We need a new ball dribbler for our RoboCup small-size robots: the front module with the spinning roller that holds the ball, plus whatever scoops it up for chip kicks. It's for our own team, twelve a year with spares. The ball is a golf ball, 42.7 mm and 46 g. The roller should do 7,800 rpm with 48 mN·m steady and 95 mN·m peak, in bursts. Supply is 14.8 V and 60 W; the main board already has a three-phase motor bridge with Hall inputs, limited to 8 A. It has to take passes at 3 m/s and chip the ball 6 m. Somebody will fire a chip with no ball there, and that mustn't break it. The main board also needs to know when the ball is in place.

It sits on our 5 mm chassis plate, whose top is 7.2 mm above the carpet. We'll cut and drill the plate to suit you. Our chip solenoid stands behind the module and pushes forward with an 11 mm plunger. At rest, keep within 135 mm wide, 50 mm deep and 80 mm above the carpet, leads not counted, and under 320 g. League rule: seen from above, the robot may cover no more than 20% of the ball. Some venues lay a deeper carpet, so we want to raise the front a touch without new parts. Rollers wear, so we must be able to change one with hand tools.

Aim for €500 each in bought parts, stock and outside work. We're a small machine shop with three-axis milling only, there's no budget for production tooling, and two students do the assembly.

# The design

**What the ball does to the module**

All positions are y back from the arms' front faces and z up from the wedge's sole, which rides 1.2 mm above the carpet.

- Pass: ½ × 0.046 × 3² = 0.207 J. Taken over about 2 mm of give, that peaks near 200 N at the roller.
- Chip: 6 m at 45° needs √(9.81 × 6) = 7.7 m/s, or 1.35 J. I take 1,000 N as the downward share of the blow.
- Chip without a ball: that energy, and what the wedge itself carries, must end in a stop. I design each side for 600 N.

**Fitting a drive beside a 70 mm roller**

A 16 mm brushless motor with a 5.4:1 planetary gearhead is 71.5 mm long.

| Choice | Option | Result |
|---|---|---|
| Motor place | In line with the roller | 71.5 + 70 = 141.5 mm before any arms; over 135 |
| | Behind the roller | Takes the room of the wedge's end stops |
| | **Above the roller** | 17 mm between axes; radii 7 + 8 leave 2 mm |
| Reduction | One spur pair, 15:53 | A 27.5 mm wheel on the roller puts the front at y −7.25 at that end; a pass then covers even a centred ball by over 25% |
| | **Gearhead and spur pair, 41:27** | The housing ends 9 mm ahead of the roller's axis, with 1.25 mm of wall ahead of the pinion and 0.85 mm below it |
| Chip hinge | Low, 15 mm above the tip | Needs 90° for 15 mm of reach; a 45° face ends tipped 45° below level |
| | **On the roller's axis** | 25° gives 15 mm forward and 6 mm up |

The total ratio is 5.4 × 27/41 = 3.56. At 28,000 rpm and 17 mN·m the roller gets 7,870 rpm and 17 × 3.56 × 0.8 = 48 mN·m. If 4 A gives the rated torque, 8 A gives about 97 mN·m. At the peak the teeth carry 95/6.75 = 14 N.

**Where the ball sits**

The roller's axis is at y 6.5, z 37.6. The ball touches it 38° above the ball's centre and lies 3.7 mm clear of the wedge. The housing's front, at y −2.7, overlaps the ball by 8.2 mm, which covers 13%. In a pass with the front raised and the head fully back, the arms' lobes lead by 8.65 mm. 2 mm of squeeze on the line of centres, 40° up, lets the ball 2.7 mm further back: 11.35 mm, or 21%, which is too much. The lobes are R10.9 about a point 1.9 mm behind the roller's axis; at R11 about the axis itself they would reach 13.3 mm and cover 27%.

An infrared beam crosses between the arms at y 2.75, z 14.3, about 1.9 mm inside the ball's outline. A 1 mm aperture shades the receiver.

**A roller that survives the pass**

The shaft is 6 mm through the rubber, with 4 mm journals and bearing centres 92 mm apart. At 200 N in the middle it sees 200 × 92/4 ÷ 21.2 = 217 MPa, a quarter of the yield of tempered 42CrMo4, about 900 MPa. A 4 mm shaft throughout would see about 730 MPa.

The sleeve is silicone tube with 4 mm of wall, cut from stock and glued on; rubber that closes over the shaft's shoulders would need a mould. The bond alone keeps it from walking. At the peak torque it carries 95/3 = 32 N on about 1,280 mm², or 0.025 MPa; it is to be tested. The left 684 bearing locates the shaft; the right one lets it float. A pass 25 mm off centre puts 154 N on one bearing, against a static rating near 220 N for this size.

**Letting the head give**

A rigid head would leave all the energy to the rubber. Small hydraulic absorbers would work, but the €500 aim rules them out beside the gearmotor. So the head rocks on two 3 mm pins against cellular polyurethane tubes. Each has 21 mm² and is squeezed 0.3 of 6 mm, about 0.25 MPa, so the head yields from roughly 5 to 6 N at the ball. The posts' noses stop it at 7°.

At that stop each post takes 200 × 22.6/12.5/2 = 181 N. Its screws stand 8.4 mm ahead of the heel and together hold 181 × 21.5/8.4 = 463 N.

One M2.5 screw a side is the forward stop and sets the preload. The pivot bushes have an off-centre bore; turned over, they lift the head 0.4 mm for deeper carpet.

**Throwing and catching the wedge**

The wedge hangs on two levers, whose bronze bushes turn on the hubs of the bearing caps. After 25° a tail on each lever lands flat on a polyurethane buffer. One extension spring brings the wedge back to its rest pads.

The blow pries at the caps, so their M1.6 screws are class 12.9, tightened to 0.25 N·m, which clamps with about 780 N each. They stand 6.6 mm from the axis; at 8.2 mm the same ears would stick out 1.5 mm ahead of the lobes. Each lever pulls down with 500 N, 5.25 mm from the cap's seat, and the cap tips over its lower edge, 6.2 mm below the screws: 500 × 5.25/6.2/2 = 212 N a screw, or about 350 N for a ball 25 mm off centre.

**Materials and making, at twelve a year**

No production tooling means cut metal, and three axes mean features reached from square faces.

| Pieces | Material | Process and what it asks |
|---|---|---|
| Arms, caps, levers, wedge, feet, posts, tail clamp | 7075-T6 | Milled; 2.1 mm inside corners on most outlines for a 4 mm cutter; wedge face cut on an angle plate |
| Gear lid, shroud, sensor covers | 6061-T6 | Milled; lightly loaded |
| Roller shaft | 42CrMo4 | Turned, journals ground in one holding |
| Roller sleeve | Silicone | Cut from stock tube, glued on with silicone adhesive |
| Motor gear; pinion | Brass; stainless 303 | Turned and hobbed |
| Lever and pivot bushes | Phosphor bronze | Turned; milled |
| Dampers, buffers, pads, soft washers | Polyurethanes | Cut from tube, bar or strip |
| Tail liner, board cushions, lead sleeves | Silicone | Cut from tube or cord |
| Return spring; sensor boards | Stainless 304 wire; FR4 | Coiled; etched and soldered |

Both sides use the same lever, cap, foot and bushes. Gearmotor, bearings, pins, screws and plug are bought.

**Wires**

Three phase and five Hall wires leave through the shroud's open back. Five sensor wires run up outside the arms, with slack for the swing. All thirteen end in one keyed 14-way plug.

**Assembly and roller change**

1. Fit each arm with bearing, cap, bush, board and cover.
2. Screw the gearmotor to the left arm. Hang the wedge with its left lever, then add the roller, its sleeve glued on beforehand, and right lever.
3. Add shroud, tail clamp and right arm, then gears and lid.
4. Set the head between its feet on the chassis, add the posts, and adjust and lock the stop screws. Hook on the spring and plug in.

The plate needs a cut-out, since the wedge and levers hang through it and the arms' heels reach 1 mm below its top.

For a new roller, take the head off the chassis, then remove lid, pinion, right arm and right lever. The lever slips off its dowels by hand and the roller draws out to the right.

**Check against the brief**

| Target | Verdict |
|---|---|
| 135 × 50 × 80 mm | Met: 118.9 × 43.2 × 71.3 mm; 71.7 high when raised |
| 320 g | Estimated at 270 g, perhaps 20 g more; to be weighed |
| 7,800 rpm, 48 and 95 mN·m | Not shown: 7,870 rpm and 48 mN·m leave hardly any margin, and need 28,000 rpm at 17 mN·m on 14.8 V and 80% through the gears. To be checked on the maker's curves and tested, as is the peak. At full speed 95 mN·m is 78 W, so a 60 W supply gives it only at lower speed; is that enough? |
| 14.8 V, 60 W, 8 A | An expected 4 A × 14.8 V = 59 W steady, close to the limit. The 8 A peak can draw 118 W for an instant, over the limit, so the main board must be set to cap the draw, supply voltage × duty × motor current, at 60 W; both to be tested on the supply |
| 20% cover | Met while dribbling, at 13 to 14%. Missed by calculation in a pass: with the front raised, the head fully back and 2 mm of squeeze, 8.65 + 2.7 = 11.35 mm of overlap covers 21%. The limit lies at 10.85 mm, so the lobes and caps must go back at least 0.5 mm; the real squeeze is to be tested |
| 3 m/s pass | Strength calculated; catching to be tested |
| 6 m chip | To be tested; what energy and stroke does your solenoid give? |
| 11 mm plunger | Has 69 mm between the posts; just clear of the plate, its axis meets the wedge's back 3 mm below the top |
| Chip without a ball | Not shown: the buffers' force must be worked out from the solenoid's full energy, then tested |
| Ball signal | To be tested under hall lights |
| Deeper carpet | Met: 0.4 mm lift, no new parts |
| Roller change | Met with hand tools |
| Twelve a year, no production tooling | Met: the roller's sleeve is cut from stock tube, so no piece needs a mould. Its bond is to be tested. Turning, grinding and hobbing go outside. Two students can follow the steps above, with a small press for pins and bushes |
| €500 | Not costed, so quotes are needed before release; served by cut polyurethane, shared pieces and a stock gearmotor |

Weak spots still open:

- On carpet with friction above cos 38°/(1 + sin 38°), about 0.49, the ball wedges under the roller and stalls it. A lower roller would help, but would hold the ball further from the wedge. How grippy are your carpets?
- The gearhead runs at two to three times its usual continuous speed, so it is a wear part. Its maker must state a life in bursts, or a faster one must be found.
- Chips 25 mm off centre put two thirds more load on one lever's dowels, and will wear the levers' feet. The pressure in those holes must be worked out, and the levers thickened if it is too high.
- With the front raised, the ball touches the wedge at about 6.5° of the 7° swing, and sooner as the rubber gives. Thinner rest pads or longer noses on the posts must keep them apart.

design.py (build123d, millimetres) builds the pieces and their assembly, and ends with product, the parts list, where each made piece names the folder of its shop programs. Part 1 of 2:

FILE: design.py
"""Ball dribbler with chip wedge: the front module of a RoboCup small-size soccer robot.

x runs along the roller, y backward from the arms' front faces, z up from the wedge's sole, which rides 1.2 above the carpet.
Plates are drawn in side view: their X is the product's y, their Y its z, and their Z runs along the roller.
"""
from functools import cache
from math import acos, cos, degrees, dist, radians, sin, tan

from build123d import *


def polar(centre, radius, angle):
    """The point at that radius and angle from a centre."""
    return centre[0] + radius * cos(radians(angle)), centre[1] + radius * sin(radians(angle))


# ---- Screws and pins
SMALL, MEDIUM, SCREW = 1.6, 2, 2.5  # M1.6 for lid, caps, covers and gearhead; M2 between the levers' pins; M2.5 for the module's other screws
PITCH = {SMALL: 0.35, MEDIUM: 0.4, SCREW: 0.45, 3: 0.5}
CLEARANCE = {SMALL: 1.8, MEDIUM: 2.2, SCREW: 2.8}
HEAD = {SMALL: 3, MEDIUM: 3.8, SCREW: 4.5}
KEY = {SMALL: 1.5, MEDIUM: 1.5, SCREW: 2}
SINK = {SMALL: 3.3, SCREW: 4.8}  # counterbores
SMALL_L, SCREW_L = 4, 8
DOWEL, DOWEL_L, DOWEL_ROOM, DOWEL_FLOAT = 2, 6, 3.3, 0.6
PIN, PIN_PRESS, PIN_SLIP = 3, 0.02, 0.02  # the hardened pivot pin; holes for m6 pins are reamed so much under or over
LEAD = 0.3  # lead-in chamfers
CORNER = 2.1  # inside corners of outlines, for a 4 mm cutter

# ---- Axes, as (y, z)
CHASSIS = 6  # top of the host's 5 mm chassis plate
PIVOT = (11, 15)
ROLLER = (6.5, 37.6)
MODULE, GEAR_TEETH, PINION_TEETH, GEARHEAD_RATIO = 0.5, 41, 27, 5.4
MOTOR_ANGLE = 72  # from the roller up to the motor, which is set back
MOTOR = polar(ROLLER, MODULE * (GEAR_TEETH + PINION_TEETH) / 2, MOTOR_ANGLE)
HEAD_SWING, WEDGE_SWING = 7, 25

# ---- Arms
INNER, ARM_T, HOUSING_T = 43, 7, 10  # inner faces at x = +-INNER
ARM_W, HEEL, HEEL_R, LOBE_R = 17.7, 5, 7, 10.9
LOBE = (ROLLER[0] + 1.9, ROLLER[1])  # the lobe's middle, set back so that a pass leaves the ball covered under 20%
HOOD = [(4.3, 41.3, 0), (-5.7, 51.3, 11), (6.8, 71, 3), (33.7, 57, 2)]  # corners (y, z, radius) round the motor
HOUSING_FLOOR = (16.3, 29)  # lower rear corner of housing and lid
HORN = [(29.5, 59.2, 3), (15.8, 66.3, 3), (8.5, 55, 5), (8.5, 43, 0)]  # right arm behind the shroud's end
ADJUST_X, ADJUST_Z, ADJUST_DROP = 44.5, 27.5, 2.7  # the adjusting screw, and how far its pocket runs below it
ADJUST_POCKET, ADJUST_FLOOR, BULGE_R, BULGE_BLEND = 6.4, 6.5, 4, 2
ADJUST_SLOT, ADJUST_RISE = 3.2, 0.9  # the shank's slot, and the room above the screw for the swing
PIVOT_SLOT, PIVOT_SLOT_L = 4, 1.8
BEAM, PORT_D = (2.75, 14.3), 2.5
APERTURE, PORT_DEPTH = 1, 3.5  # in front of the receiver
OPTIC_D, OPTIC_DEPTH = 3.2, 2.6

# ---- Roller, bearings and caps
RUBBER_D, RUBBER_L = 14, 70
SHAFT_D, NECK_D, JOURNAL_D = 6, 5, 3.99
CORE_L = RUBBER_L  # the shaft's thick middle, to which the sleeve is glued
BEARING_BORE, BEARING_RING, BEARING_D, BEARING_W = 4, 5.6, 9, 4  # 684, shielded
SEAT_DEPTH, SHOULDER_D, RELIEF_DEPTH, FLOAT = 5, 7, 5.9, 0.4
CAP_T, CAP_R, CAP_EAR_R, CAP_EAR, CAP_SCREW, CAP_SINK = 2.8, 6.2, 4.9, 4, 6.6, 1.7  # the ears stay behind the lobes' front
CAP_SPIGOT, SPIGOT_PLAY, HUB_D, HUB_PLAY, CAP_BORE = 0.9, 0.03, 8, 0.06, 5.6

# ---- Gears, gearmotor and lid
GEAR_FLOOR, GEAR_GAP, GEAR_ROOM = 5.6, 0.4, 0.5  # pocket floor from the inner face; room beside and round the gears
GEAR_W, GEAR_HUB_D, GEAR_HUB_L, BACKLASH, PRESSURE_ANGLE = 3.6, 9, 5, 0.04, 20
MOTOR_D, MOTOR_L, GEARHEAD_L = 16, 56, 15.5
OUTPUT_D, OUTPUT_L, OUTPUT_FLAT, JOURNAL_FLAT = 3, 11.75, 1.3, 1.3  # flats from the axis; the set screws lie sunk in the hubs
PILOT_D, PILOT_L, FACE_CIRCLE, FACE_THREAD = 10, 1, 13, 3  # the gearhead's mounting face
FACE_ANGLES = [MOTOR_ANGLE + 120 * k for k in range(3)]
MOTOR_RECESS, MOTOR_ROOM, OUTPUT_HOLE, FACE_SINK = 1.5, 16.6, 5, 2.2
LID_T, BOSS_D, BOSS_H, LID_SINK = 2.4, 12, 6.7, 1.6
BOSS_BORE, BOSS_DEPTH = 10, 7.5
LID_SCREWS = [(8.2, 66.7), (28.5, 54), (21.7, 43.5)]

# ---- Shroud and tail clamp: drawn about the motor's axis and turned, so that the open side faces their -Y
SHROUD_LIP = 47.2  # height of its lower edge
SHROUD_TURN, SHROUD_BACK, SHROUD_WALL, SHROUD_END, SHROUD_R = 45, -7, 1.6, 8, 3
SADDLE = (16, 24)  # the rib round the motor's tail
SHROUD_SCREWS = {-1: [(-7.9, 7.9), (11, -3.5)], 1: [(0, -3.8), (11, -3.5)]}  # left and right
SHROUD_DOWELS = {-1: [(3.9, 11.2), (10.6, 1.2)], 1: [(1, 1.5), (8.5, 2.3)]}
SHROUD_GRIP = 3  # of the arms, under the screws' heads
CLAMP_SCREW, CLAMP_ENDS, CLAMP_T, CLAMP_HOLLOW = 11, (-5, 15), 4, 20
SADDLE_D, LINER_BORE, LINER_L = 17.5, 15.5, 3  # the soft ring round the motor's tail is squeezed a quarter between can and saddle

# ---- Wedge and levers
WEDGE_W, WEDGE_TIP, WEDGE_LAND, WEDGE_TOP, WEDGE_ANGLE = 80, (-0.4, 0), 0.2, 14.5, 45
LEVER_T, LEVER_FRONT, LEVER_BACK, EYE_R, LEVER_SWEEP = 4.5, 9.2, 14.6, 6.8, 9
LEVER_Y = (LEVER_FRONT + LEVER_BACK) / 2
LEVER_PINS, LEVER_PIN_D, LEVER_PIN_L, LEVER_PIN_IN = [(LEVER_Y, 2.5), (LEVER_Y, 9.5)], 2.5, 8, 4
LEVER_SCREW, LEVER_SCREW_L = (LEVER_Y, 6), 8
LEVER_PIN_FLOAT, NOTCH_PLAY = 0.2, 0.1  # the two pins alone set the lever
TAIL_ROOT, TAIL_FACE, TAIL_TIP = 28, (9.5, 7.7), 2.6  # where the tail leaves the leg; its face before and behind the buffer's middle; its tip
TAIL_BACK = [(22.5, 50.3, 3), (17.3, ROLLER[1] + EYE_R, 8)]  # clears gearhead and shroud until the wedge is 6 degrees behind its rest
TAIL_BLEND = 6
BUSH_D, BUSH_PRESS = 10, 0.04
ANCHOR, ANCHOR_D, ANCHOR_L, ANCHOR_NECK, ANCHOR_END = (12.5, 29), 2, 8, 1, 0.8  # the spring's pin in the lever, DIN 1469
SPRING_X, SPRING_D, SPRING_WIRE, SPRING_COILS, SPRING_STRETCH = -32.2, 3.6, 0.45, 21, 3.5

# ---- Feet, pivot bushes, posts, dampers and buffers
FOOT_X, FOOT_T, FOOT_W, FOOT_LOBE = 50.8, 5.8, 15.4, 4.1
FOOT_SHOULDER, FOOT_NECK = 10.5, 13.7
FOOT_SCREW, FOOT_PITCH, FOOT_THREAD = 3, 9, 3.2  # feet and posts are screwed to the chassis with M3
PIVOT_PIN_L, PIVOT_PIN_IN, PIVOT_PLAY = 8, 3.8, 0.04
PIVOT_BUSH_W, PIVOT_BUSH_H, PIVOT_BUSH_L, PIVOT_FLANGE_W, PIVOT_FLANGE_T = 5, 2.6, 3.4, 7, 0.6
HEIGHT_STEP = 0.4  # by which the bushes, turned over, lift the head; in both settings the ball lies 3 clear of the wedge and is covered under 20%
POST_Y, POST_W, POST_D, POST_TOP, POST_EDGE = 27, 11, 5, 31.2, 0.4
GROOVE_W, GROOVE_DEPTH, GROOVE_R = 7, 0.5, 1.1
POST_HOLE_Y = POST_Y + (POST_D + GROOVE_DEPTH) / 2
POST_IN = 10  # toe and shelf reach in behind the lever, so far from the post's middle
TOE_Y, TOE_OUT, TOE_H = 19, 2, 4.5  # the toe takes the moment of a pass
TOE_SCREWS, POST_DOWEL_PITCH = [(-7, 23.6), (-1, 23.6)], 6  # (outward from the post's middle, y)
SHELF_Z, SHELF_BACK = 25.6, 40.5  # underside and back of the shelf that carries the buffer
BUFFER_Y, BUFFER_Z, BUFFER_L, BUFFER_W, BUFFER_H, BUFFER_SLOPE = 32, 29.6, 14, 6, 8, 15  # about the middle of its seat
REST_L, REST_H = 6, 4  # the pad on which the wedge rests
ADJUST_L, WASHER_D, WASHER_T = 30, 5.8, 2
PLATE_D, PLATE_BORE, PLATE_T = 6, 2.7, 0.5  # a steel washer on each face of the soft one, ISO 7089
DAMPER_D, DAMPER_L, DAMPER_SQUEEZE = 6.8, 6, 0.3
NOSE_D, NOSE_Y, NOSE_THREAD = 4.4, 19.6, 6  # the post's nose in the damper ends the head's swing; the thread behind it

# ---- Sensor covers and boards
COVER_T, COVER_SCREW, COVER_SINK, COVER_SCREW_L = 6.8, (12.7, 26.1), 1.8, 8
COVER_W, COVER_R, COVER_TOP = 15.2, 2, {-1: 28.7, 1: 29.6}  # the left one ends under the gear housing
COVER = [(0, 12.2, 2), (5.2, 12.2, 2), (5.2, 20, 4.5), (COVER_W, 20, 3)]  # its lower edge, round the foot
BOARD = [(1, 12.8, 1), (4.5, 12.8, 1), (4.5, 20.6, 4.5), (10.3, 20.6, 1), (10.3, 27.9, 1), (1, 27.9, 1)]
BOARD_T, BOARD_PLAY, BOARD_POCKET, COVER_SPIGOT = 1, 0.15, 1.5, 0.4
BOARD_SCREW_L, CUSHION_D, CUSHION_L, CUSHION_SQUEEZE = 5, 2, 1.3, 0.3  # silicone between the set screw and the board
CAVITY = [(1.6, 19.5, 1.1), (4.6, 19.5, 1.1), (6.6, 21.2, 1.1), (9.6, 21.2, 1.1), (9.6, 27.2, 1.1), (1.6, 27.2, 1.1)]
CAVITY_DEPTH, LEAD_Z, LEAD_WAY, CORE_D = 5, 23.4, 2.2, 0.6
GROMMET_D, GROMMET_BORE, GROMMET_L = 2.5, 1.3, 4  # squeezed round the lead by the cover
PAD_Y, PAD_PITCH, SOLDER_ROOM, SOLDER_DEPTH = 8.5, 1.5, 2.4, 1  # the lead's holes in the board, and the room under them
PLUG, PLUG_WAYS, PLUG_PITCH, PLUG_L = (20, 52, 44), 7, 2.5, 10  # where the harness meets the host's main board

# ---- Worked out from the above
OUTER = INNER + ARM_T
BULGE_H = BULGE_R - (ADJUST_X - INNER)
LEVER_X = WEDGE_W / 2 - LEVER_T  # the levers' inner faces
HUB_L = INNER - CAP_T - LEVER_X
GEAR_X = INNER + GEAR_FLOOR + GEAR_GAP  # the gears' inner faces, on the left
PINION_NOSE = GEAR_X - INNER - SEAT_DEPTH
GEAR_SCREW = GEAR_W + GEAR_HUB_L / 2
BEARING_X = INNER + SEAT_DEPTH - BEARING_W
SHAFT_ENDS = (-GEAR_X - GEAR_W - GEAR_HUB_L, INNER + SEAT_DEPTH + FLOAT)
SHAFT_SHOULDERS = (-BEARING_X, BEARING_X - FLOAT)
MOTOR_FACE = -INNER - MOTOR_RECESS
MOTOR_TAIL = MOTOR_FACE + GEARHEAD_L + MOTOR_L
SLOT_MIDDLE = (PIVOT[0], PIVOT[1] - PIVOT_SLOT_L / 2)
BUSH_MIDDLE = (PIVOT[0], PIVOT[1] - HEIGHT_STEP / 2)
CAP_SCREWS = [(ROLLER[0] + s * CAP_SCREW, ROLLER[1]) for s in (-1, 1)]
FACE_SCREWS = [polar(MOTOR, FACE_CIRCLE / 2, a) for a in FACE_ANGLES]
POST_H, NOSE_Z = POST_TOP - CHASSIS, ADJUST_Z - CHASSIS
SHELF_Y, DAMPER_SEAT_R = ARM_W + DAMPER_L - DAMPER_SQUEEZE, POST_TOP - ADJUST_Z  # the shelf's front is the damper's seat
SHELF_X = ADJUST_X - POST_IN  # the inner faces of toe, shelf, buffer and rest pad
ADJUST_HEAD_Y = ADJUST_FLOOR - WASHER_T - 2 * PLATE_T
ANCHOR_X = SPRING_X + 1.5 * ANCHOR_END - ANCHOR_L  # the grooved ends of the spring's pins
SPRING_ENDS = [Vector(SPRING_X, *ANCHOR), Vector(SPRING_X, POST_HOLE_Y, ADJUST_Z)]
SPRING_L = round(dist(*SPRING_ENDS) + ANCHOR_NECK + SPRING_WIRE, 1)  # its hooks go round the pins' necks
BOARD_X = OUTER - BOARD_POCKET + BOARD_T
LEAD_X = OUTER + LEAD_WAY / 2
SHROUD_PLACE = Pos(MOTOR) * Rot(Z=SHROUD_TURN)


def on_arm(points):
    """Points of the shroud's end, in side view."""
    return [tuple((SHROUD_PLACE * Pos(p)).position)[:2] for p in points]


def tap_depths(size, engaged):
    """How deep a blind hole is tapped and drilled for a screw that enters so far."""
    run_out = round(1.5 * PITCH[size] + 0.06, 1)
    return engaged + run_out, engaged + 2 * run_out


# ---- Features
class Bore(BasePartObject):
    """A stepped hole down the local Z axis: (diameter, depth) pairs, with a lead-in and a drill's point if asked."""

    def __init__(self, *steps, lead=0, point=False):
        rim, top = [(0, 0)] + [(steps[0][0] / 2 + lead, 0)] * bool(lead), lead
        for d, depth in steps:
            rim += [(d / 2, -top), (d / 2, -depth)]
            top = depth
        rim.append((0, -top - point * d / 2 / tan(radians(70))))
        section = Face(Wire.make_polygon([(r, 0, z) for r, z in rim]))
        super().__init__(Solid.revolve(section, 360, Axis.Z), mode=Mode.SUBTRACT)


def tapped(size, engaged):
    """A blind tapped hole."""
    thread, drill = tap_depths(size, engaged)
    Bore((size, thread), (size - PITCH[size], drill), point=True)


def reamed(d, depth):
    """A blind hole for a pin."""
    Bore((d, depth), (round(d - 0.1, 1), depth + 0.5), lead=LEAD, point=True)


def top(z, *points):
    """Places on a face that looks along +Z."""
    return Locations(*[Pos(*p, z) for p in points])


def under(z, *points):
    """Places on a face that looks along -Z."""
    return Locations(*[Pos(*p, z) * Rot(X=180) for p in points])


def nearest(sketch, point):
    return sketch.vertices().sort_by_distance((*point, 0))[0]


def rounded(corners):
    """A polygon from corners (x, y, radius)."""
    with BuildSketch() as sketch:
        Polygon(*[c[:2] for c in corners], align=None)
        for x, y, radius in corners:
            if radius:
                fillet(nearest(sketch, (x, y)), radius)
    return sketch.sketch


def oblong(centre, between, width):
    """An upright slot."""
    with BuildSketch() as sketch:
        with Locations(centre):
            SlotCenterToCenter(between, width, rotation=90)
    return sketch.sketch


def turned(*steps):
    """The half section of a turned piece on the XZ plane, from corners (diameter, z)."""
    with BuildSketch(Plane.XZ) as sketch:
        Polygon(*[(d / 2, z) for d, z in steps], align=None)
    return sketch.sketch


# ---- Outlines
LEG = [(0, ROLLER[1], 0), (0, HEEL, HEEL_R), (ARM_W, HEEL, HEEL_R)]
NECK, CHIN = (0.5, 45.1), (0, 30.7)  # where the roller's lobe meets the hood and the leg


@cache
def housing_outline():
    with BuildSketch() as sketch:
        add(rounded([*HOOD, (*HOUSING_FLOOR, 0), (ROLLER[0], HOUSING_FLOOR[1], 0)][::-1]))
        with Locations(LOBE):
            Circle(LOBE_R)
        with Locations((ROLLER[0], HOUSING_FLOOR[1])):
            Rectangle(4 * LOBE_R, LOBE_R, align=(Align.CENTER, Align.MAX), mode=Mode.SUBTRACT)
        fillet(nearest(sketch, NECK), CORNER)
    return sketch.sketch


@cache
def arm_outline(side):
    (y0, z0), (y1, z1, _) = HOUSING_FLOOR, HOOD[-1]
    waist = (ARM_W, z0 + (ARM_W - y0) * (z1 - z0) / (y1 - y0), CORNER)  # the leg runs into the housing's back
    with BuildSketch() as sketch:
        add(rounded([*LEG, waist, *(HORN if side > 0 else HOOD[::-1])]))
        with Locations(LOBE):
            Circle(LOBE_R)
        fillet(nearest(sketch, CHIN), CORNER)
        fillet(nearest(sketch, (HORN[-1][0], ROLLER[1] + LOBE_R) if side > 0 else NECK), CORNER)
    return sketch.sketch


@cache
def bulge_section():
    """The swelling round the adjusting screw, as (height, depth from the inner face)."""
    with BuildSketch() as sketch:
        with Locations((ADJUST_Z - ADJUST_DROP / 2, ADJUST_X - INNER)):
            SlotCenterToCenter(ADJUST_DROP, 2 * BULGE_R)
        with Locations((ADJUST_Z, 0)):
            Rectangle(6 * BULGE_R, ARM_T, align=(Align.CENTER, Align.MIN))
        fillet(nearest(sketch, (ADJUST_Z - ADJUST_DROP - BULGE_R, 0)), BULGE_BLEND)
        split(bisect_by=Plane.XZ)
    return sketch.sketch


def adjust_way(width, rise=0):
    """The adjusting screw's pocket or slot, as (height, depth from the inner face)."""
    with BuildSketch() as sketch:
        with Locations((ADJUST_Z + (rise - ADJUST_DROP) / 2, ADJUST_X - INNER)):
            SlotCenterToCenter(ADJUST_DROP + rise, width)
    return sketch.sketch


@cache
def gear_pocket():
    with BuildSketch() as sketch:
        for centre, teeth in ((MOTOR, GEAR_TEETH), (ROLLER, PINION_TEETH)):
            with Locations(centre):
                Circle(MODULE * (teeth + 2) / 2 + GEAR_ROOM)
    return sketch.sketch


@cache
def board_pocket(play=BOARD_PLAY):
    with BuildSketch() as sketch:
        add(rounded(BOARD))
        offset(amount=play)
    return sketch.sketch


def dowel_slot(side):
    """The arm's second dowel floats toward the first."""
    first, second = map(Vector, on_arm(SHROUD_DOWELS[side]))
    with BuildSketch() as sketch:
        SlotCenterPoint(second, second + (first - second).normalized() * DOWEL_FLOAT / 2, DOWEL)
    return sketch.sketch


def solder_room():
    return oblong((PAD_Y, LEAD_Z), 2 * PAD_PITCH, SOLDER_ROOM)


@cache
def shroud_outline():
    with BuildSketch() as sketch:
        add(SHROUD_PLACE.inverse() * rounded([(*HOUSING_FLOOR, 0), *HOOD[::-1]]))
        with Locations(SHROUD_PLACE.inverse() * Pos(MOTOR[0], SHROUD_LIP), Pos(0, SHROUD_BACK)):
            Rectangle(4 * MOTOR_D, 4 * MOTOR_D, align=(Align.CENTER, Align.MAX), mode=Mode.SUBTRACT)
    return sketch.sketch


@cache
def shroud_hollow():
    with BuildSketch() as sketch:
        add(SHROUD_PLACE.inverse() * rounded([(*HOUSING_FLOOR, 0), *HOOD[::-1]]))
        offset(amount=-SHROUD_WALL - SHROUD_R - 0.2)
        offset(amount=SHROUD_R + 0.2)
    return sketch.sketch


def motor_channel(width):
    """A U round the motor, open to the back."""
    with BuildSketch() as sketch:
        Circle(width / 2)
        Rectangle(width, width, align=(Align.CENTER, Align.MAX))
    return sketch.sketch


@cache
def cap_outline():
    lean = degrees(acos((CAP_R - CAP_EAR_R) / CAP_EAR))
    with BuildSketch() as sketch:
        with BuildLine():
            crown = CenterArc((0, 0), CAP_R, lean, 180 - 2 * lean)
            ear = CenterArc((CAP_EAR, 0), CAP_EAR_R, -lean, 2 * lean)
            flank = Line(ear @ 1, crown @ 0)
            mirror([ear, flank], Plane.YZ)
            mirror([crown, flank, flank.mirror(Plane.YZ)], Plane.XZ)
        make_face()
    return sketch.sketch


@cache
def lever_outline():
    """At the end of the wedge's swing, the tail's face lies flat on the buffer."""
    middle = (Pos(ROLLER) * Rot(Z=WEDGE_SWING) * Pos(BUFFER_Y - ROLLER[0], BUFFER_Z + BUFFER_H - ROLLER[1])).position
    slope = WEDGE_SWING + BUFFER_SLOPE
    knee, tip = polar(tuple(middle), -TAIL_FACE[0], slope), polar(tuple(middle), TAIL_FACE[1], slope)
    tail = [(LEVER_BACK, TAIL_ROOT, TAIL_BLEND), (*knee, TAIL_BLEND), (*tip, 0.5), (*polar(tip, TAIL_TIP, slope + 90), 1.5), *TAIL_BACK]
    with BuildSketch() as sketch:
        add(rounded([(LEVER_FRONT, WEDGE_TIP[1], 0), (LEVER_BACK, WEDGE_TIP[1], 0), *tail, (ROLLER[0], ROLLER[1] + EYE_R, 0), (LEVER_FRONT, ROLLER[1], 0)]))
        with Locations(ROLLER):
            Circle(EYE_R)
        fillet(nearest(sketch, (LEVER_FRONT, ROLLER[1] - EYE_R)), LEVER_SWEEP)
    return sketch.sketch


def lever_slot():
    """The upper pin floats toward the lower one."""
    return oblong(LEVER_PINS[1], LEVER_PIN_FLOAT, LEVER_PIN_D + PIN_SLIP)


def pivot_bush_outline(width, centre=(0, 0)):
    return oblong(centre, PIVOT_BUSH_H, width)


@cache
def foot_outline():
    """About the pivot."""
    half = [(FOOT_W / 2, CHASSIS, 0), (FOOT_W / 2, FOOT_SHOULDER, 2.5), (FOOT_LOBE, FOOT_NECK, CORNER), (FOOT_LOBE, PIVOT[1], 0)]
    with BuildSketch() as sketch:
        add(rounded([(y, z - PIVOT[1], r) for y, z, r in half + [(-y, z, r) for y, z, r in half[::-1]]]))
        Circle(FOOT_LOBE)
    return sketch.sketch


@cache
def post_outline():
    with BuildSketch() as sketch:
        Rectangle(POST_W, POST_D, align=(Align.CENTER, Align.MIN))
        chamfer(sketch.vertices(), POST_EDGE)
    return sketch.sketch


def span(x0, x1, y0, y1):
    """A rectangle from side to side."""
    with BuildSketch() as sketch:
        with Locations((x0, y0)):
            Rectangle(x1 - x0, y1 - y0, align=Align.MIN)
    return sketch.sketch


# Toe, shelf and groove of the right post, from the front and about the middle of its sole.
def toe_outline():
    return span(-POST_IN, TOE_OUT, 0, TOE_H)


def shelf_outline():
    return span(-POST_IN, BUFFER_W - POST_IN, SHELF_Z - CHASSIS, POST_H)


@cache
def boss_outline():
    """The shelf's front, with the damper's seat."""
    with BuildSketch() as sketch:
        add(span(-POST_IN, 0, SHELF_Z - CHASSIS, POST_H))
        with Locations((0, NOSE_Z)):
            Circle(DAMPER_SEAT_R)
        fillet(nearest(sketch, (-DAMPER_SEAT_R, SHELF_Z - CHASSIS)), CORNER)
    return sketch.sketch


def groove_outline():
    with BuildSketch() as sketch:
        add(span(-GROOVE_W / 2, GROOVE_W / 2, TOE_H + LEAD, NOSE_Z - DAMPER_SEAT_R - LEAD))
        fillet(sketch.vertices(), GROOVE_R)
    return sketch.sketch


def buffer_seat():
    """From above; open inward, with room for the buffer to bulge on its outer side."""
    with BuildSketch() as sketch:
        with Locations((BUFFER_W + GROOVE_R - POST_IN, BUFFER_Y - POST_Y)):
            RectangleRounded(2 * BUFFER_W, BUFFER_L, GROOVE_R, align=(Align.MAX, Align.CENTER))
    return sketch.sketch


def wedge_section():
    y, z = WEDGE_TIP
    crest = y + (WEDGE_TOP - z - WEDGE_LAND) / tan(radians(WEDGE_ANGLE))
    return [(y, z), (LEVER_BACK, z), (LEVER_BACK, WEDGE_TOP), (crest, WEDGE_TOP), (y, z + WEDGE_LAND)]


def involute_teeth(teeth):
    """A spur gear's outline, with a tooth on +X."""
    # the hobbed involute of each flank is drawn as one arc
    pitch_r = MODULE * teeth / 2
    base_r, root_r, tip_r = pitch_r * cos(radians(PRESSURE_ANGLE)), pitch_r - 1.25 * MODULE, pitch_r + MODULE
    start_r = max(base_r, root_r)

    def roll(r):
        return tan(acos(base_r / r)) - acos(base_r / r)

    def half(r):
        return 90 / teeth + degrees(roll(pitch_r) - roll(max(r, base_r)) - BACKLASH / 2 / pitch_r)

    with BuildSketch() as tooth:
        with BuildLine():
            flank = [polar((0, 0), r, half(r)) for r in (start_r, pitch_r, tip_r)]
            root = [polar((0, 0), r, half(r)) for r in (root_r - MODULE, start_r)]
            mirror([ThreePointArc(*flank), Line(*root)], Plane.XZ)
            RadiusArc(flank[-1], (flank[-1][0], -flank[-1][1]), tip_r)
            Line(root[0], (root[0][0], -root[0][1]))
        make_face()
    with BuildSketch() as sketch:
        Circle(root_r)
        with PolarLocations(0, teeth):
            add(tooth.sketch)
    return sketch.sketch


# ---- Made pieces
def arm(side):
    """What both arms share, with the inner face on Z = 0 and +Z outward."""
    with BuildPart() as part:
        extrude(arm_outline(side), ARM_T, dir=(0, 0, 1))
        extrude(Plane.YZ * bulge_section(), ARM_W, dir=(1, 0, 0))
        if side < 0:
            extrude(Pos(Z=ARM_T) * housing_outline(), HOUSING_T - ARM_T, dir=(0, 0, 1))
        # the adjusting screw's pocket and slot
        extrude(Plane.YZ.offset(ADJUST_FLOOR) * adjust_way(ADJUST_POCKET), 2 * LOBE_R, dir=(-1, 0, 0), mode=Mode.SUBTRACT)
        extrude(Plane.YZ * adjust_way(ADJUST_SLOT, ADJUST_RISE), ARM_W, dir=(1, 0, 0), mode=Mode.SUBTRACT)
        # the pivot's slot, widened outside for its bush
        extrude(oblong(SLOT_MIDDLE, PIVOT_SLOT_L, PIVOT_SLOT), ARM_T, dir=(0, 0, 1), mode=Mode.SUBTRACT)
        extrude(Pos(Z=ARM_T) * pivot_bush_outline(PIVOT_BUSH_W, BUSH_MIDDLE), PIVOT_BUSH_L + 0.1, dir=(0, 0, -1), mode=Mode.SUBTRACT)
        chamfer(part.faces().filter_by(Plane.XY).filter_by_position(Axis.Z, ARM_T, ARM_T).sort_by(Axis.Y)[0].inner_wires()[0].edges(), LEAD)
        # the ball sensor
        extrude(Pos(Z=ARM_T) * board_pocket(), BOARD_POCKET, dir=(0, 0, -1), mode=Mode.SUBTRACT)
        extrude(Pos(Z=ARM_T - BOARD_POCKET) * solder_room(), SOLDER_DEPTH, dir=(0, 0, -1), mode=Mode.SUBTRACT)
        with top(ARM_T, BEAM):
            Bore((OPTIC_D, OPTIC_DEPTH), (APERTURE if side > 0 else PORT_D, ARM_T))
        with under(0, BEAM):
            Bore((PORT_D, PORT_DEPTH), point=True)
        with top(ARM_T, COVER_SCREW):
            Bore((SMALL, OUTER - ADJUST_X))
        # the roller's bearing and its cap, the shroud
        with under(0, ROLLER):
            Bore((BEARING_D, SEAT_DEPTH), (SHOULDER_D, RELIEF_DEPTH), lead=LEAD)  # 684, H7
        with under(0, *CAP_SCREWS):
            tapped(SMALL, SMALL_L - CAP_T + CAP_SINK)
        with under(0, on_arm(SHROUD_DOWELS[side])[0]):
            reamed(DOWEL, DOWEL_ROOM)
        extrude(dowel_slot(side), DOWEL_ROOM, dir=(0, 0, 1), mode=Mode.SUBTRACT)
        thickness = ARM_T if side > 0 else HOUSING_T
        with top(thickness, *on_arm(SHROUD_SCREWS[side])):
            Bore((SINK[SCREW], thickness - SHROUD_GRIP), (CLEARANCE[SCREW], thickness))
    return part.part


def make_right_arm():
    with BuildPart() as part:
        add(arm(1))
    return part.part


def make_left_arm():
    with BuildPart() as part:
        add(arm(-1))
        extrude(Pos(Z=GEAR_FLOOR) * gear_pocket(), HOUSING_T - GEAR_FLOOR, dir=(0, 0, 1), mode=Mode.SUBTRACT)
        with under(0, MOTOR):
            Bore((MOTOR_ROOM, MOTOR_RECESS))
        with under(MOTOR_RECESS, MOTOR):
            Bore((PILOT_D, PILOT_L + 0.2), (OUTPUT_HOLE, GEAR_FLOOR), lead=LEAD)  # the gearhead's pilot, H7
        with top(GEAR_FLOOR, *FACE_SCREWS):
            Bore((SINK[SMALL], FACE_SINK), (CLEARANCE[SMALL], GEAR_FLOOR))
        with top(HOUSING_T, *LID_SCREWS):
            tapped(SMALL, SMALL_L - LID_T + LID_SINK)
        mirror(about=Plane.XY, mode=Mode.REPLACE)
    return part.part


def make_gear_lid():
    """Its seat on Z = 0, the bosses toward -Z."""
    with BuildPart() as part:
        extrude(housing_outline(), LID_T, dir=(0, 0, -1))
        with under(0, MOTOR, ROLLER):
            Cylinder(BOSS_D / 2, LID_T + BOSS_H, align=(Align.CENTER, Align.CENTER, Align.MIN))
        with top(0, MOTOR, ROLLER):
            Bore((BOSS_BORE, BOSS_DEPTH))
        with under(-LID_T, *LID_SCREWS):
            Bore((SINK[SMALL], LID_SINK), (CLEARANCE[SMALL], LID_T))
    return part.part


SHROUD_BAYS = [(SHROUD_END - INNER, SADDLE[0]), (SADDLE[1], INNER - SHROUD_END)]


def make_shroud():
    bays = []
    for start, end in SHROUD_BAYS:
        with BuildPart() as bay:
            extrude(Pos(Z=start) * shroud_hollow(), end - start, dir=(0, 0, 1))
            fillet(bay.edges().filter_by(Axis.Z, reverse=True), SHROUD_R)
        bays.append(bay.part)
    with BuildPart() as part:
        extrude(shroud_outline(), INNER, both=True)
        add(bays, mode=Mode.SUBTRACT)
        extrude(motor_channel(MOTOR_ROOM), INNER, dir=(0, 0, -1), mode=Mode.SUBTRACT)
        extrude(motor_channel(SADDLE_D), SADDLE[1] + SHROUD_R, dir=(0, 0, 1), mode=Mode.SUBTRACT)
        with Locations(Pos(CLAMP_SCREW, SHROUD_BACK, sum(SADDLE) / 2) * Rot(X=90)):
            tapped(SCREW, SCREW_L - CLAMP_T)
        for side, face in ((-1, under), (1, top)):
            with face(side * INNER, *SHROUD_SCREWS[side]):
                tapped(SCREW, SCREW_L - SHROUD_GRIP)
            with face(side * INNER, *SHROUD_DOWELS[side]):
                reamed(DOWEL, DOWEL_L / 2)
    return part.part


def make_tail_clamp():
    """In the shroud's frame; it is screwed down flat, so that its hollow squeezes the liner by a set amount."""
    with BuildPart() as part:
        with BuildSketch(Plane.XZ.offset(-SHROUD_BACK)):
            with Locations((sum(CLAMP_ENDS) / 2, 0)):
                RectangleRounded(CLAMP_ENDS[1] - CLAMP_ENDS[0], SADDLE[1] - SADDLE[0], 1)
        extrude(amount=CLAMP_T)
        with Locations((0, (CLAMP_HOLLOW - SADDLE_D) / 2)):
            Cylinder(CLAMP_HOLLOW / 2, MOTOR_D, mode=Mode.SUBTRACT)
        with Locations(Pos(CLAMP_SCREW, SHROUD_BACK - CLAMP_T) * Rot(X=90)):
            Bore((CLEARANCE[SCREW], CLAMP_T))
    return part.part


def make_bearing_cap():
    """Its seat on Z = 0, the spigot toward +Z, the lever's hub toward -Z."""
    hub, spigot, end = HUB_D - HUB_PLAY, BEARING_D - SPIGOT_PLAY, -CAP_T - HUB_L
    with BuildPart() as part:
        extrude(cap_outline(), CAP_T, dir=(0, 0, -1))
        revolve(turned((0, end), (hub - 2 * LEAD, end), (hub, end + LEAD), (hub, 0), (spigot, 0), (spigot, CAP_SPIGOT), (0, CAP_SPIGOT)), Axis.Z)
        with top(CAP_SPIGOT, (0, 0)):
            Bore((SHOULDER_D, CAP_SPIGOT), (CAP_BORE, CAP_SPIGOT - end))
        with under(-CAP_T, (-CAP_SCREW, 0), (CAP_SCREW, 0)):
            Bore((SINK[SMALL], CAP_SINK), (CLEARANCE[SMALL], CAP_T))
    return part.part


def shaft_steps(side):
    """One half of the roller shaft, from its end inward: (diameter, distance from the middle)."""
    end, shoulder, seat = abs(SHAFT_ENDS[side > 0]), abs(SHAFT_SHOULDERS[side > 0]), CORE_L / 2
    return [(JOURNAL_D - 2 * LEAD, end), (JOURNAL_D, end - LEAD), (JOURNAL_D, shoulder), (NECK_D, shoulder), (NECK_D, seat), (SHAFT_D, seat - 1)]


def make_roller_shaft():
    left, right = [(d, -z) for d, z in shaft_steps(-1)], shaft_steps(1)[::-1]
    with BuildPart() as part:
        revolve(turned((0, SHAFT_ENDS[0]), *left, *right, (0, SHAFT_ENDS[1])), Axis.Z)
        with Locations((0, JOURNAL_FLAT, SHAFT_ENDS[0])):
            Box(JOURNAL_D, JOURNAL_D, GEAR_HUB_L, align=(Align.CENTER, Align.MIN, Align.MIN), mode=Mode.SUBTRACT)
    return part.part


def tube(outside, bore, length):
    with BuildPart() as part:
        with BuildSketch():
            Circle(outside / 2)
            Circle(bore / 2, mode=Mode.SUBTRACT)
        extrude(amount=length)
    return part.part


def make_roller_sleeve():
    """Cut from stock tube and glued to the shaft with silicone adhesive."""
    return tube(RUBBER_D, SHAFT_D, RUBBER_L)


def make_tail_liner():
    """The gearhead's pilot alone sets the motor; the liner gives to the saddle's error."""
    return tube(SADDLE_D, LINER_BORE, LINER_L)


def gear(teeth, bore, nose=0):
    """Teeth from Z = 0 toward -Z, then the hub; the pinion's nose bears on the inner ring."""
    end = -GEAR_W - GEAR_HUB_L
    with BuildPart() as part:
        extrude(involute_teeth(teeth), GEAR_W, dir=(0, 0, -1))
        revolve(turned((0, 0), (0, end), (GEAR_HUB_D - 2 * LEAD, end), (GEAR_HUB_D, end + LEAD), (GEAR_HUB_D, 0)), Axis.Z)
        if nose:
            Cylinder(BEARING_RING / 2, nose, align=(Align.CENTER, Align.CENTER, Align.MIN))
        for face, z in ((top, nose), (under, end)):
            with face(z, (0, 0)):
                Bore((bore, nose - end), lead=LEAD)
        with Locations(Pos(0, GEAR_HUB_D / 2, -GEAR_SCREW) * Rot(X=-90)):
            Bore((SCREW, GEAR_HUB_D / 2))
    return part.part


def make_motor_gear():
    return gear(GEAR_TEETH, OUTPUT_D)


def make_roller_pinion():
    return gear(PINION_TEETH, BEARING_BORE, PINION_NOSE)


def make_wedge():
    with BuildPart() as part:
        with BuildSketch():
            Polygon(*wedge_section(), align=None)
        extrude(amount=WEDGE_W / 2, both=True)
        for side, face in ((-1, under), (1, top)):
            with Locations((LEVER_FRONT - NOTCH_PLAY, 0, side * WEDGE_W / 2)):
                Box(WEDGE_TOP, 2 * WEDGE_TOP + 2, 2 * LEVER_T, align=(Align.MIN, Align.CENTER, Align.CENTER), mode=Mode.SUBTRACT)
            with face(side * LEVER_X, LEVER_SCREW):
                tapped(MEDIUM, LEVER_SCREW_L - LEVER_T)
            with face(side * LEVER_X, *LEVER_PINS):
                reamed(LEVER_PIN_D - PIN_PRESS, LEVER_PIN_IN)
    return part.part


def make_lever():
    """One piece for both sides; only the left one uses the spring's hole. It slips off the wedge's pins when the roller is changed."""
    with BuildPart() as part:
        extrude(lever_outline(), LEVER_T, dir=(0, 0, 1))
        for d, centre in ((BUSH_D, ROLLER), (LEVER_PIN_D + PIN_SLIP, LEVER_PINS[0])):
            with top(LEVER_T, centre):
                Bore((d, LEVER_T), lead=LEAD)
            with under(0, centre):
                Bore((d, LEVER_T), lead=LEAD)
        extrude(lever_slot(), LEVER_T, dir=(0, 0, 1), mode=Mode.SUBTRACT)
        with top(LEVER_T, LEVER_SCREW):
            Bore((CLEARANCE[MEDIUM], LEVER_T))
        with top(LEVER_T, ANCHOR):
            Bore((ANCHOR_D, LEVER_T))
    return part.part


def make_lever_bush():
    with BuildPart() as part:
        add(tube(BUSH_D + BUSH_PRESS, HUB_D, LEVER_T))
        chamfer(part.edges().filter_by(GeomType.CIRCLE).group_by(SortBy.RADIUS)[-1], LEAD)
    return part.part


def make_pivot_bush():
    """About the middle of its pocket, the flange toward +Z. Turned over end for end, it lifts the head by HEIGHT_STEP."""
    with BuildPart() as part:
        extrude(pivot_bush_outline(PIVOT_BUSH_W - PIVOT_PLAY), PIVOT_BUSH_L, dir=(0, 0, -1))
        extrude(pivot_bush_outline(PIVOT_FLANGE_W), PIVOT_FLANGE_T, dir=(0, 0, 1))
        with top(PIVOT_FLANGE_T, (0, HEIGHT_STEP / 2)):
            Bore((PIN + PIVOT_PLAY, PIVOT_FLANGE_T + PIVOT_BUSH_L), lead=LEAD)
        chamfer(part.faces().sort_by(Axis.Z)[0].outer_wire().edges(), LEAD)
    return part.part


def make_foot():
    """About the pivot, the inner face on Z = 0. A dowel of the chassis under the pivot sets it, and its pin in the head clocks it."""
    with BuildPart() as part:
        extrude(foot_outline(), FOOT_T, dir=(0, 0, 1))
        with under(0, (0, 0)):
            reamed(PIN - PIN_PRESS, PIVOT_PIN_IN)
        with Locations(*[Pos(s * FOOT_PITCH / 2, CHASSIS - PIVOT[1], FOOT_T / 2) * Rot(X=90) for s in (-1, 1)]):
            tapped(FOOT_SCREW, FOOT_THREAD)
        with Locations(Pos(0, CHASSIS - PIVOT[1], FOOT_T / 2) * Rot(X=90)):
            reamed(DOWEL, DOWEL_ROOM)  # ISO 2338, H7
    return part.part


def post(side):
    """Upright, on the middle of its lower front edge. Two dowels of the chassis set it, and two screws hold its toe."""
    hole_y, nose = POST_HOLE_Y - POST_Y, POST_Y - NOSE_Y
    with BuildPart() as part:
        extrude(post_outline(), POST_H, dir=(0, 0, 1))
        extrude(Plane.XZ * groove_outline(), GROOVE_DEPTH, dir=(0, 1, 0), mode=Mode.SUBTRACT)
        # the toe, with the rest pad's seat
        extrude(Plane.XZ.offset(POST_Y - TOE_Y) * toe_outline(), POST_Y - TOE_Y + POST_EDGE, dir=(0, 1, 0))
        extrude(span(-POST_IN, BUFFER_W - POST_IN, TOE_Y - POST_Y, LEVER_BACK + REST_L - POST_Y), TOE_H, dir=(0, 0, 1), mode=Mode.SUBTRACT)
        with under(0, *[(x, y - POST_Y) for x, y in TOE_SCREWS]):
            Bore((FOOT_SCREW, TOE_H))
        with under(0, *[(s * POST_DOWEL_PITCH / 2, hole_y) for s in (-1, 1)]):
            reamed(DOWEL, DOWEL_ROOM)  # ISO 2338, H7
        # the shelf, with the seats of buffer and damper
        extrude(Plane.XZ * shelf_outline(), SHELF_BACK - POST_Y, dir=(0, 1, 0))
        extrude(Plane.XZ * boss_outline(), POST_Y - SHELF_Y, dir=(0, -1, 0))
        extrude(Pos(Z=BUFFER_Z - CHASSIS) * buffer_seat(), BUFFER_H, dir=(0, 0, 1), mode=Mode.SUBTRACT)
        with Locations(Pos(0, 0, NOSE_Z) * Rot(X=90)):
            Cylinder(NOSE_D / 2, nose, align=(Align.CENTER, Align.CENTER, Align.MIN))
        # the adjusting screw, its locking screw and the spring's pin
        with Locations(Pos(0, -nose, NOSE_Z) * Rot(X=90)):
            Bore((CLEARANCE[SCREW], nose + POST_D - NOSE_THREAD), (SCREW, nose + POST_D))
        with Locations(Pos(POST_W / 2, hole_y, NOSE_Z) * Rot(Y=90)):
            Bore((SCREW, POST_W / 2))
        if side < 0:
            with Locations(Pos(-POST_IN, hole_y, NOSE_Z) * Rot(Y=-90)):
                Bore((ANCHOR_D, -ANCHOR_X - SHELF_X), lead=LEAD, point=True)
            mirror(about=Plane.YZ, mode=Mode.REPLACE)
    return part.part


def make_left_post():
    return post(-1)


def make_right_post():
    return post(1)


def cover_outline(side):
    return rounded([*COVER, (COVER_W, COVER_TOP[side], COVER_R), (0, COVER_TOP[side], 0)])


def lead_way():
    """The groove from the cavity through the cover's back."""
    with BuildSketch() as sketch:
        with Locations((COVER_W - 3, LEAD_Z)):
            SlotCenterToCenter(9, LEAD_WAY)
    return sketch.sketch


def sensor_cover(side):
    """Its seat on Z = 0; the spigot enters the board's pocket and keeps the cover from turning."""
    with BuildPart() as part:
        extrude(cover_outline(side), COVER_T, dir=(0, 0, 1))
        chamfer(part.faces().sort_by(Axis.Z)[-1].edges(), LEAD)
        extrude(board_pocket(BOARD_PLAY / 2), COVER_SPIGOT, dir=(0, 0, -1))
        extrude(Pos(Z=-COVER_SPIGOT) * rounded(CAVITY), COVER_SPIGOT + CAVITY_DEPTH, dir=(0, 0, 1), mode=Mode.SUBTRACT)
        extrude(lead_way(), LEAD_WAY, both=True, mode=Mode.SUBTRACT)
        with top(COVER_T, COVER_SCREW):
            Bore((SINK[SMALL], COVER_SINK), (CLEARANCE[SMALL], COVER_T))
        with top(COVER_T, BEAM):
            Bore((SCREW, COVER_T + COVER_SPIGOT))
        if side < 0:
            mirror(about=Plane.XY, mode=Mode.REPLACE)
    return part.part


def make_left_sensor_cover():
    return sensor_cover(-1)


def make_right_sensor_cover():
    return sensor_cover(1)


def on_board(side, y, z):
    """A point of the side view, about the beam and seen from the cover."""
    return side * (y - BEAM[0]), z - BEAM[1]


def board_outline(side):
    return rounded([(*on_board(side, y, z), r) for y, z, r in BOARD][::side])


def board(side):
    with BuildPart() as part:
        extrude(board_outline(side), BOARD_T, dir=(0, 0, 1))
    return part.part


def make_sender_board():
    return board(-1)


def make_receiver_board():
    return board(1)


def make_damper():
    """At its free length; between arm and post it is DAMPER_SQUEEZE shorter."""
    return tube(DAMPER_D, NOSE_D, DAMPER_L)


def make_stop_washer():
    return tube(WASHER_D, SCREW, WASHER_T)


def make_buffer():
    """On its seat. It thickens with the distance from the wedge's hinge, so that the tail squeezes it evenly."""
    rise = BUFFER_L / 2 * tan(radians(BUFFER_SLOPE))
    with BuildPart() as part:
        with BuildSketch(Plane.YZ):
            Polygon((-BUFFER_L / 2, 0), (BUFFER_L / 2, 0), (BUFFER_L / 2, BUFFER_H + rise), (-BUFFER_L / 2, BUFFER_H - rise), align=None)
        extrude(amount=BUFFER_W / 2, both=True)
    return part.part


def make_rest_pad():
    with BuildPart() as part:
        Box(BUFFER_W, REST_H, REST_L, align=(Align.CENTER, Align.CENTER, Align.MIN))
    return part.part


def make_lead_sleeve():
    return tube(GROMMET_D, GROMMET_BORE, GROMMET_L)


def make_board_cushion():
    with BuildPart() as part:
        Cylinder(CUSHION_D / 2, CUSHION_L, align=(Align.CENTER, Align.CENTER, Align.MIN))
    return part.part


def make_return_spring():
    return tube(SPRING_D, SPRING_D - 2 * SPRING_WIRE, SPRING_L)


# ---- Bought pieces
def make_cap_screw(size, length):
    """ISO 4762."""
    head, edge = HEAD[size], size / 10
    with BuildPart() as part:
        revolve(turned((0, -length), (size - 2.4 * edge, -length), (size, 1.2 * edge - length), (size, 0), (head, 0), (head, size - edge), (head - 2 * edge, size), (0, size)), Axis.Z)
        with BuildSketch(Plane.XY.offset(size)):
            RegularPolygon(KEY[size] / 2, 6, major_radius=False)
        extrude(amount=-0.55 * size, mode=Mode.SUBTRACT)
    return part.part


def make_set_screw(length):
    """ISO 4026."""
    with BuildPart() as part:
        revolve(turned((0, -length), (SCREW - 2 * LEAD, -length), (SCREW, LEAD - length), (SCREW, 0), (0, 0)), Axis.Z)
        with BuildSketch():
            RegularPolygon(1.3 / 2, 6, major_radius=False)
        extrude(amount=-1.2, mode=Mode.SUBTRACT)
    return part.part


def make_steel_washer():
    """ISO 7089."""
    return tube(PLATE_D, PLATE_BORE, PLATE_T)


def make_pin(d, length):
    """ISO 2338 or ISO 8734."""
    with BuildPart() as part:
        Cylinder(d / 2, length, align=(Align.CENTER, Align.CENTER, Align.MIN))
        chamfer(part.edges().filter_by(GeomType.CIRCLE), d / 10)
    return part.part


def make_anchor_pin():
    """DIN 1469, as driven in; free, the ridges of its grooves stand 0.15 over its diameter."""
    neck = (ANCHOR_L - 2 * ANCHOR_END, ANCHOR_L - ANCHOR_END)
    with BuildPart() as part:
        revolve(turned((0, 0), (ANCHOR_D - LEAD, 0), (ANCHOR_D, LEAD), (ANCHOR_D, neck[0]), (ANCHOR_NECK, neck[0]), (ANCHOR_NECK, neck[1]), (ANCHOR_D, neck[1]),
                       (ANCHOR_D, ANCHOR_L), (0, ANCHOR_L)), Axis.Z)
    return part.part


def make_inner_ring():
    return tube(BEARING_RING, BEARING_BORE, BEARING_W)


def make_outer_ring():
    with BuildPart() as part:
        add(tube(BEARING_D, BEARING_RING + 0.2, BEARING_W))
        chamfer(part.edges().filter_by(GeomType.CIRCLE).group_by(SortBy.RADIUS)[-1], 0.15)
    return part.part


# The gearmotor's parts stand on its mounting face, the tail toward +Z.
RING_D, CARRIER = 13, (6, 14)  # the room of the planets
ROTOR_D, ROTOR_SHAFT, SUN_D, END_SHIELD, AIR = 7, 2, 3.5, 7, 0.2


def make_gearhead():
    with BuildPart() as part:
        revolve(turned((OUTPUT_D + 0.02, -PILOT_L), (PILOT_D - 0.02, -PILOT_L), (PILOT_D - 0.02, 0), (MOTOR_D, 0), (MOTOR_D, GEARHEAD_L - LEAD), (MOTOR_D - 2 * LEAD, GEARHEAD_L),
                       (RING_D, GEARHEAD_L), (RING_D, CARRIER[0] - AIR), (OUTPUT_D + 0.02, CARRIER[0] - AIR)), Axis.Z)
        with under(0, *[polar((0, 0), FACE_CIRCLE / 2, a) for a in FACE_ANGLES]):
            Bore((SMALL, FACE_THREAD))
    return part.part


def make_gearhead_output():
    shaft = OUTPUT_D - 0.01
    with BuildPart() as part:
        revolve(turned((0, -OUTPUT_L), (shaft - 2 * LEAD, -OUTPUT_L), (shaft, LEAD - OUTPUT_L), (shaft, CARRIER[0]), (RING_D - 2 * AIR, CARRIER[0]), (RING_D - 2 * AIR, CARRIER[1]), (0, CARRIER[1])), Axis.Z)
        with top(CARRIER[1], (0, 0)):
            Bore((SUN_D + 2 * AIR, 5))
        with Locations((0, OUTPUT_FLAT, -OUTPUT_L)):
            Box(OUTPUT_D, OUTPUT_D, 7, align=(Align.CENTER, Align.MIN, Align.MIN), mode=Mode.SUBTRACT)
    return part.part


def make_motor():
    front, tail = GEARHEAD_L, GEARHEAD_L + MOTOR_L
    seat, room = ROTOR_SHAFT + 0.02, ROTOR_D + 2 * AIR
    with BuildPart() as part:
        revolve(turned((seat, front), (MOTOR_D - 2 * LEAD, front), (MOTOR_D, front + LEAD), (MOTOR_D, tail - LEAD), (MOTOR_D - 2 * LEAD, tail), (0, tail), (0, tail - 3), (seat, tail - 3),
                       (seat, tail - END_SHIELD), (room, tail - END_SHIELD), (room, front + END_SHIELD), (seat, front + END_SHIELD)), Axis.Z)
    return part.part

def make_motor_rotor():
    front, tail = GEARHEAD_L + END_SHIELD + AIR, GEARHEAD_L + MOTOR_L - END_SHIELD - AIR
    with BuildPart() as part:
        revolve(turned((0, CARRIER[1] - 4.5), (SUN_D, CARRIER[1] - 4.5), (SUN_D, CARRIER[1]), (ROTOR_SHAFT, CARRIER[1]), (ROTOR_SHAFT, front), (ROTOR_D, front),
                       (ROTOR_D, tail), (ROTOR_SHAFT, tail), (ROTOR_SHAFT, tail + 4), (0, tail + 4)), Axis.Z)
    return part.part


def make_plug():
    """A crimp housing of two rows, with a keying rib; the wires enter on Z = 0."""
    height = 2.6 * PLUG_PITCH
    with BuildPart() as part:
        with BuildSketch():
            Rectangle((PLUG_WAYS + 0.6) * PLUG_PITCH, height)
            with Locations((0, -height / 2)):
                Rectangle(2 * PLUG_PITCH, PLUG_PITCH)
        extrude(amount=PLUG_L)
        with BuildSketch(Plane.XY.offset(PLUG_L)):
            with GridLocations(PLUG_PITCH, PLUG_PITCH, PLUG_WAYS, 2):
                Rectangle(PLUG_PITCH / 2, PLUG_PITCH / 2)
        extrude(amount=-PLUG_L / 2, mode=Mode.SUBTRACT)
    return part.part


# ---- Places
def across(x, point=(0, 0), turn=0):
    """Side view at x: Z along +x."""
    return Plane.YZ.location * Pos(*point, x) * Rot(Z=turn)


def outward(side, x, point):
    """On that side, x from the middle: Z away from the middle, Y up."""
    return Plane((side * x, *point), x_dir=(0, side, 0), z_dir=(side, 0, 0)).location


def inward(side, x, point):
    return outward(side, x, point) * Rot(Y=180)


def backward(x, y, z):
    """Z along +y."""
    return Pos(x, y, z) * Rot(X=-90)


def copies(piece, count):
    return [f"{piece}-{k + 1}" for k in range(count)]


SIDES = (-1, 1)  # copy 1 is on the left, copy 2 on the right

if __name__ == "__main__":
    small_screw, screw, set_screw, dowel = make_cap_screw(SMALL, SMALL_L), make_cap_screw(SCREW, SCREW_L), make_set_screw(3), make_pin(DOWEL, DOWEL_L)
    cap, lever, lever_bush, pivot_bush, foot = make_bearing_cap(), make_lever(), make_lever_bush(), make_pivot_bush(), make_foot()
    shroud_place = across(0, MOTOR, SHROUD_TURN)
    gear_place, pinion_place = across(-GEAR_X, MOTOR, MOTOR_ANGLE), across(-GEAR_X, ROLLER, MOTOR_ANGLE)
    lever_xs = (-WEDGE_W / 2, LEVER_X)
    spring_way = (SPRING_ENDS[1] - SPRING_ENDS[0]).normalized()
    hook = SPRING_ENDS[0] - spring_way * (ANCHOR_NECK + SPRING_WIRE) / 2
    buffer_x = SHELF_X + BUFFER_W / 2

    assembly = Compound(children=[
        *[outward(s, FOOT_X, PIVOT) * foot for s in SIDES],  # Foot
        *[inward(s, FOOT_X + PIVOT_PIN_IN, PIVOT) * make_pin(PIN, PIVOT_PIN_L) for s in SIDES],  # Pivot pin
        Pos(-ADJUST_X, POST_Y, CHASSIS) * make_left_post(),  # Left post-1
        Pos(ADJUST_X, POST_Y, CHASSIS) * make_right_post(),  # Right post-1
        *[Pos(s * buffer_x, BUFFER_Y, BUFFER_Z) * make_buffer() for s in SIDES],  # Buffer
        *[backward(s * buffer_x, LEVER_BACK, CHASSIS + TOE_H / 2) * make_rest_pad() for s in SIDES],  # Rest pad
        *[backward(s * ADJUST_X, ADJUST_HEAD_Y, ADJUST_Z) * Rot(X=180) * make_cap_screw(SCREW, ADJUST_L) for s in SIDES],  # Adjusting screw
        *[backward(s * ADJUST_X, y, ADJUST_Z) * make_steel_washer() for s in SIDES for y in (ADJUST_HEAD_Y, ADJUST_FLOOR - PLATE_T)],  # Steel washer
        *[backward(s * ADJUST_X, ADJUST_HEAD_Y + PLATE_T, ADJUST_Z) * make_stop_washer() for s in SIDES],  # Stop washer
        *[backward(s * ADJUST_X, SHELF_Y - DAMPER_L, ADJUST_Z) * make_damper() for s in SIDES],  # Damper
        *[outward(s, ADJUST_X + SCREW / 2 + 3, (POST_HOLE_Y, ADJUST_Z)) * set_screw for s in SIDES],  # Locking screw
        across(-INNER) * make_left_arm(),  # Left arm-1
        across(INNER) * make_right_arm(),  # Right arm-1
        *[outward(s, OUTER, BUSH_MIDDLE) * pivot_bush for s in SIDES],  # Pivot bush
        shroud_place * make_shroud(),  # Shroud-1
        *[outward(s, INNER - DOWEL_L / 2, p) * dowel for s in SIDES for p in on_arm(SHROUD_DOWELS[s])],  # Shroud dowel
        *[outward(s, INNER + SHROUD_GRIP, p) * screw for s in SIDES for p in on_arm(SHROUD_SCREWS[s])],  # Shroud screw
        across(-INNER - HOUSING_T) * make_gear_lid(),  # Gear lid-1
        *[outward(-1, INNER + HOUSING_T + LID_T - LID_SINK, p) * small_screw for p in LID_SCREWS],  # Lid screw
        across(MOTOR_FACE, MOTOR) * make_motor(),  # Motor-1
        across(MOTOR_FACE, MOTOR) * make_motor_rotor(),  # Motor rotor-1
        across(MOTOR_FACE, MOTOR) * make_gearhead(),  # Gearhead-1
        across(MOTOR_FACE, MOTOR, MOTOR_ANGLE) * make_gearhead_output(),  # Gearhead output-1
        *[outward(-1, INNER + GEAR_FLOOR - FACE_SINK, p) * small_screw for p in FACE_SCREWS],  # Gearhead screw
        shroud_place * Pos(Z=(sum(SADDLE) - LINER_L) / 2) * make_tail_liner(),  # Tail liner-1
        shroud_place * Pos(Z=sum(SADDLE) / 2) * make_tail_clamp(),  # Tail clamp-1
        shroud_place * Pos(CLAMP_SCREW, SHROUD_BACK - CLAMP_T, sum(SADDLE) / 2) * Rot(X=90) * screw,  # Clamp screw-1
        gear_place * make_motor_gear(),  # Motor gear-1
        pinion_place * make_roller_pinion(),  # Roller pinion-1
        *[place * Pos(0, flat + 3, -GEAR_SCREW) * Rot(X=-90) * set_screw for place, flat in ((gear_place, OUTPUT_FLAT), (pinion_place, JOURNAL_FLAT))],  # Gear screw
        across(0, ROLLER, MOTOR_ANGLE) * make_roller_shaft(),  # Roller shaft-1
        across(-RUBBER_L / 2, ROLLER) * make_roller_sleeve(),  # Roller sleeve-1
        *[outward(s, BEARING_X, ROLLER) * make_outer_ring() for s in SIDES],  # Bearing outer ring
        *[outward(s, BEARING_X, ROLLER) * make_inner_ring() for s in SIDES],  # Bearing inner ring
        *[outward(s, INNER, ROLLER) * cap for s in SIDES],  # Bearing cap
        *[inward(s, INNER - CAP_T + CAP_SINK, p) * small_screw for s in SIDES for p in CAP_SCREWS],  # Cap screw
        across(0) * make_wedge(),  # Wedge-1
        *[across(x) * lever for x in lever_xs],  # Lever
        *[across(x, ROLLER) * lever_bush for x in lever_xs],  # Lever bush
        *[outward(s, LEVER_X - LEVER_PIN_IN, p) * make_pin(LEVER_PIN_D, LEVER_PIN_L) for s in SIDES for p in LEVER_PINS],  # Lever pin
        *[outward(s, WEDGE_W / 2, LEVER_SCREW) * make_cap_screw(MEDIUM, LEVER_SCREW_L) for s in SIDES],  # Lever screw
        *[across(ANCHOR_X, (end.Y, end.Z)) * make_anchor_pin() for end in SPRING_ENDS],  # Anchor pin
        Plane(hook, x_dir=Vector(1, 0, 0).cross(spring_way), z_dir=spring_way).location * make_return_spring(),  # Return spring-1
        outward(-1, OUTER - BOARD_POCKET, BEAM) * make_sender_board(),  # Sender board-1
        outward(1, OUTER - BOARD_POCKET, BEAM) * make_receiver_board(),  # Receiver board-1
        across(-OUTER) * make_left_sensor_cover(),  # Left sensor cover-1
        across(OUTER) * make_right_sensor_cover(),  # Right sensor cover-1
        *[backward(s * LEAD_X, COVER_W - GROMMET_L, LEAD_Z) * make_lead_sleeve() for s in SIDES],  # Lead sleeve
        *[outward(s, OUTER + COVER_T - COVER_SINK, COVER_SCREW) * make_cap_screw(SMALL, COVER_SCREW_L) for s in SIDES],  # Cover screw
        *[outward(s, BOARD_X, BEAM) * make_board_cushion() for s in SIDES],  # Board cushion
        *[outward(s, BOARD_X + CUSHION_L - CUSHION_SQUEEZE + BOARD_SCREW_L, BEAM) * make_set_screw(BOARD_SCREW_L) for s in SIDES],  # Board screw
        backward(*PLUG) * make_plug(),  # Harness plug-1
    ])

    def made(folder, material, finish, **more):
        return {"folder": folder, "material": material, "finish": finish, **more}

    def bought(name):
        return {"bought": name, "finish": "stainless steel"}

    def special(name, material="steel", **more):
        return {"bought": name, "material": material, "finish": "steel", **more}

    def gearmotor(finish, grams, **more):
        return {"bought": "brushless motor 16 mm 18 V 60 W with Hall sensors, with planetary gearbox 5.4:1", "material": "steel", "finish": finish, "grams": grams, **more}

    def put(names, way, travel):
        return {"put": [names] if isinstance(names, str) else names, "from": list(way), "travel": travel}
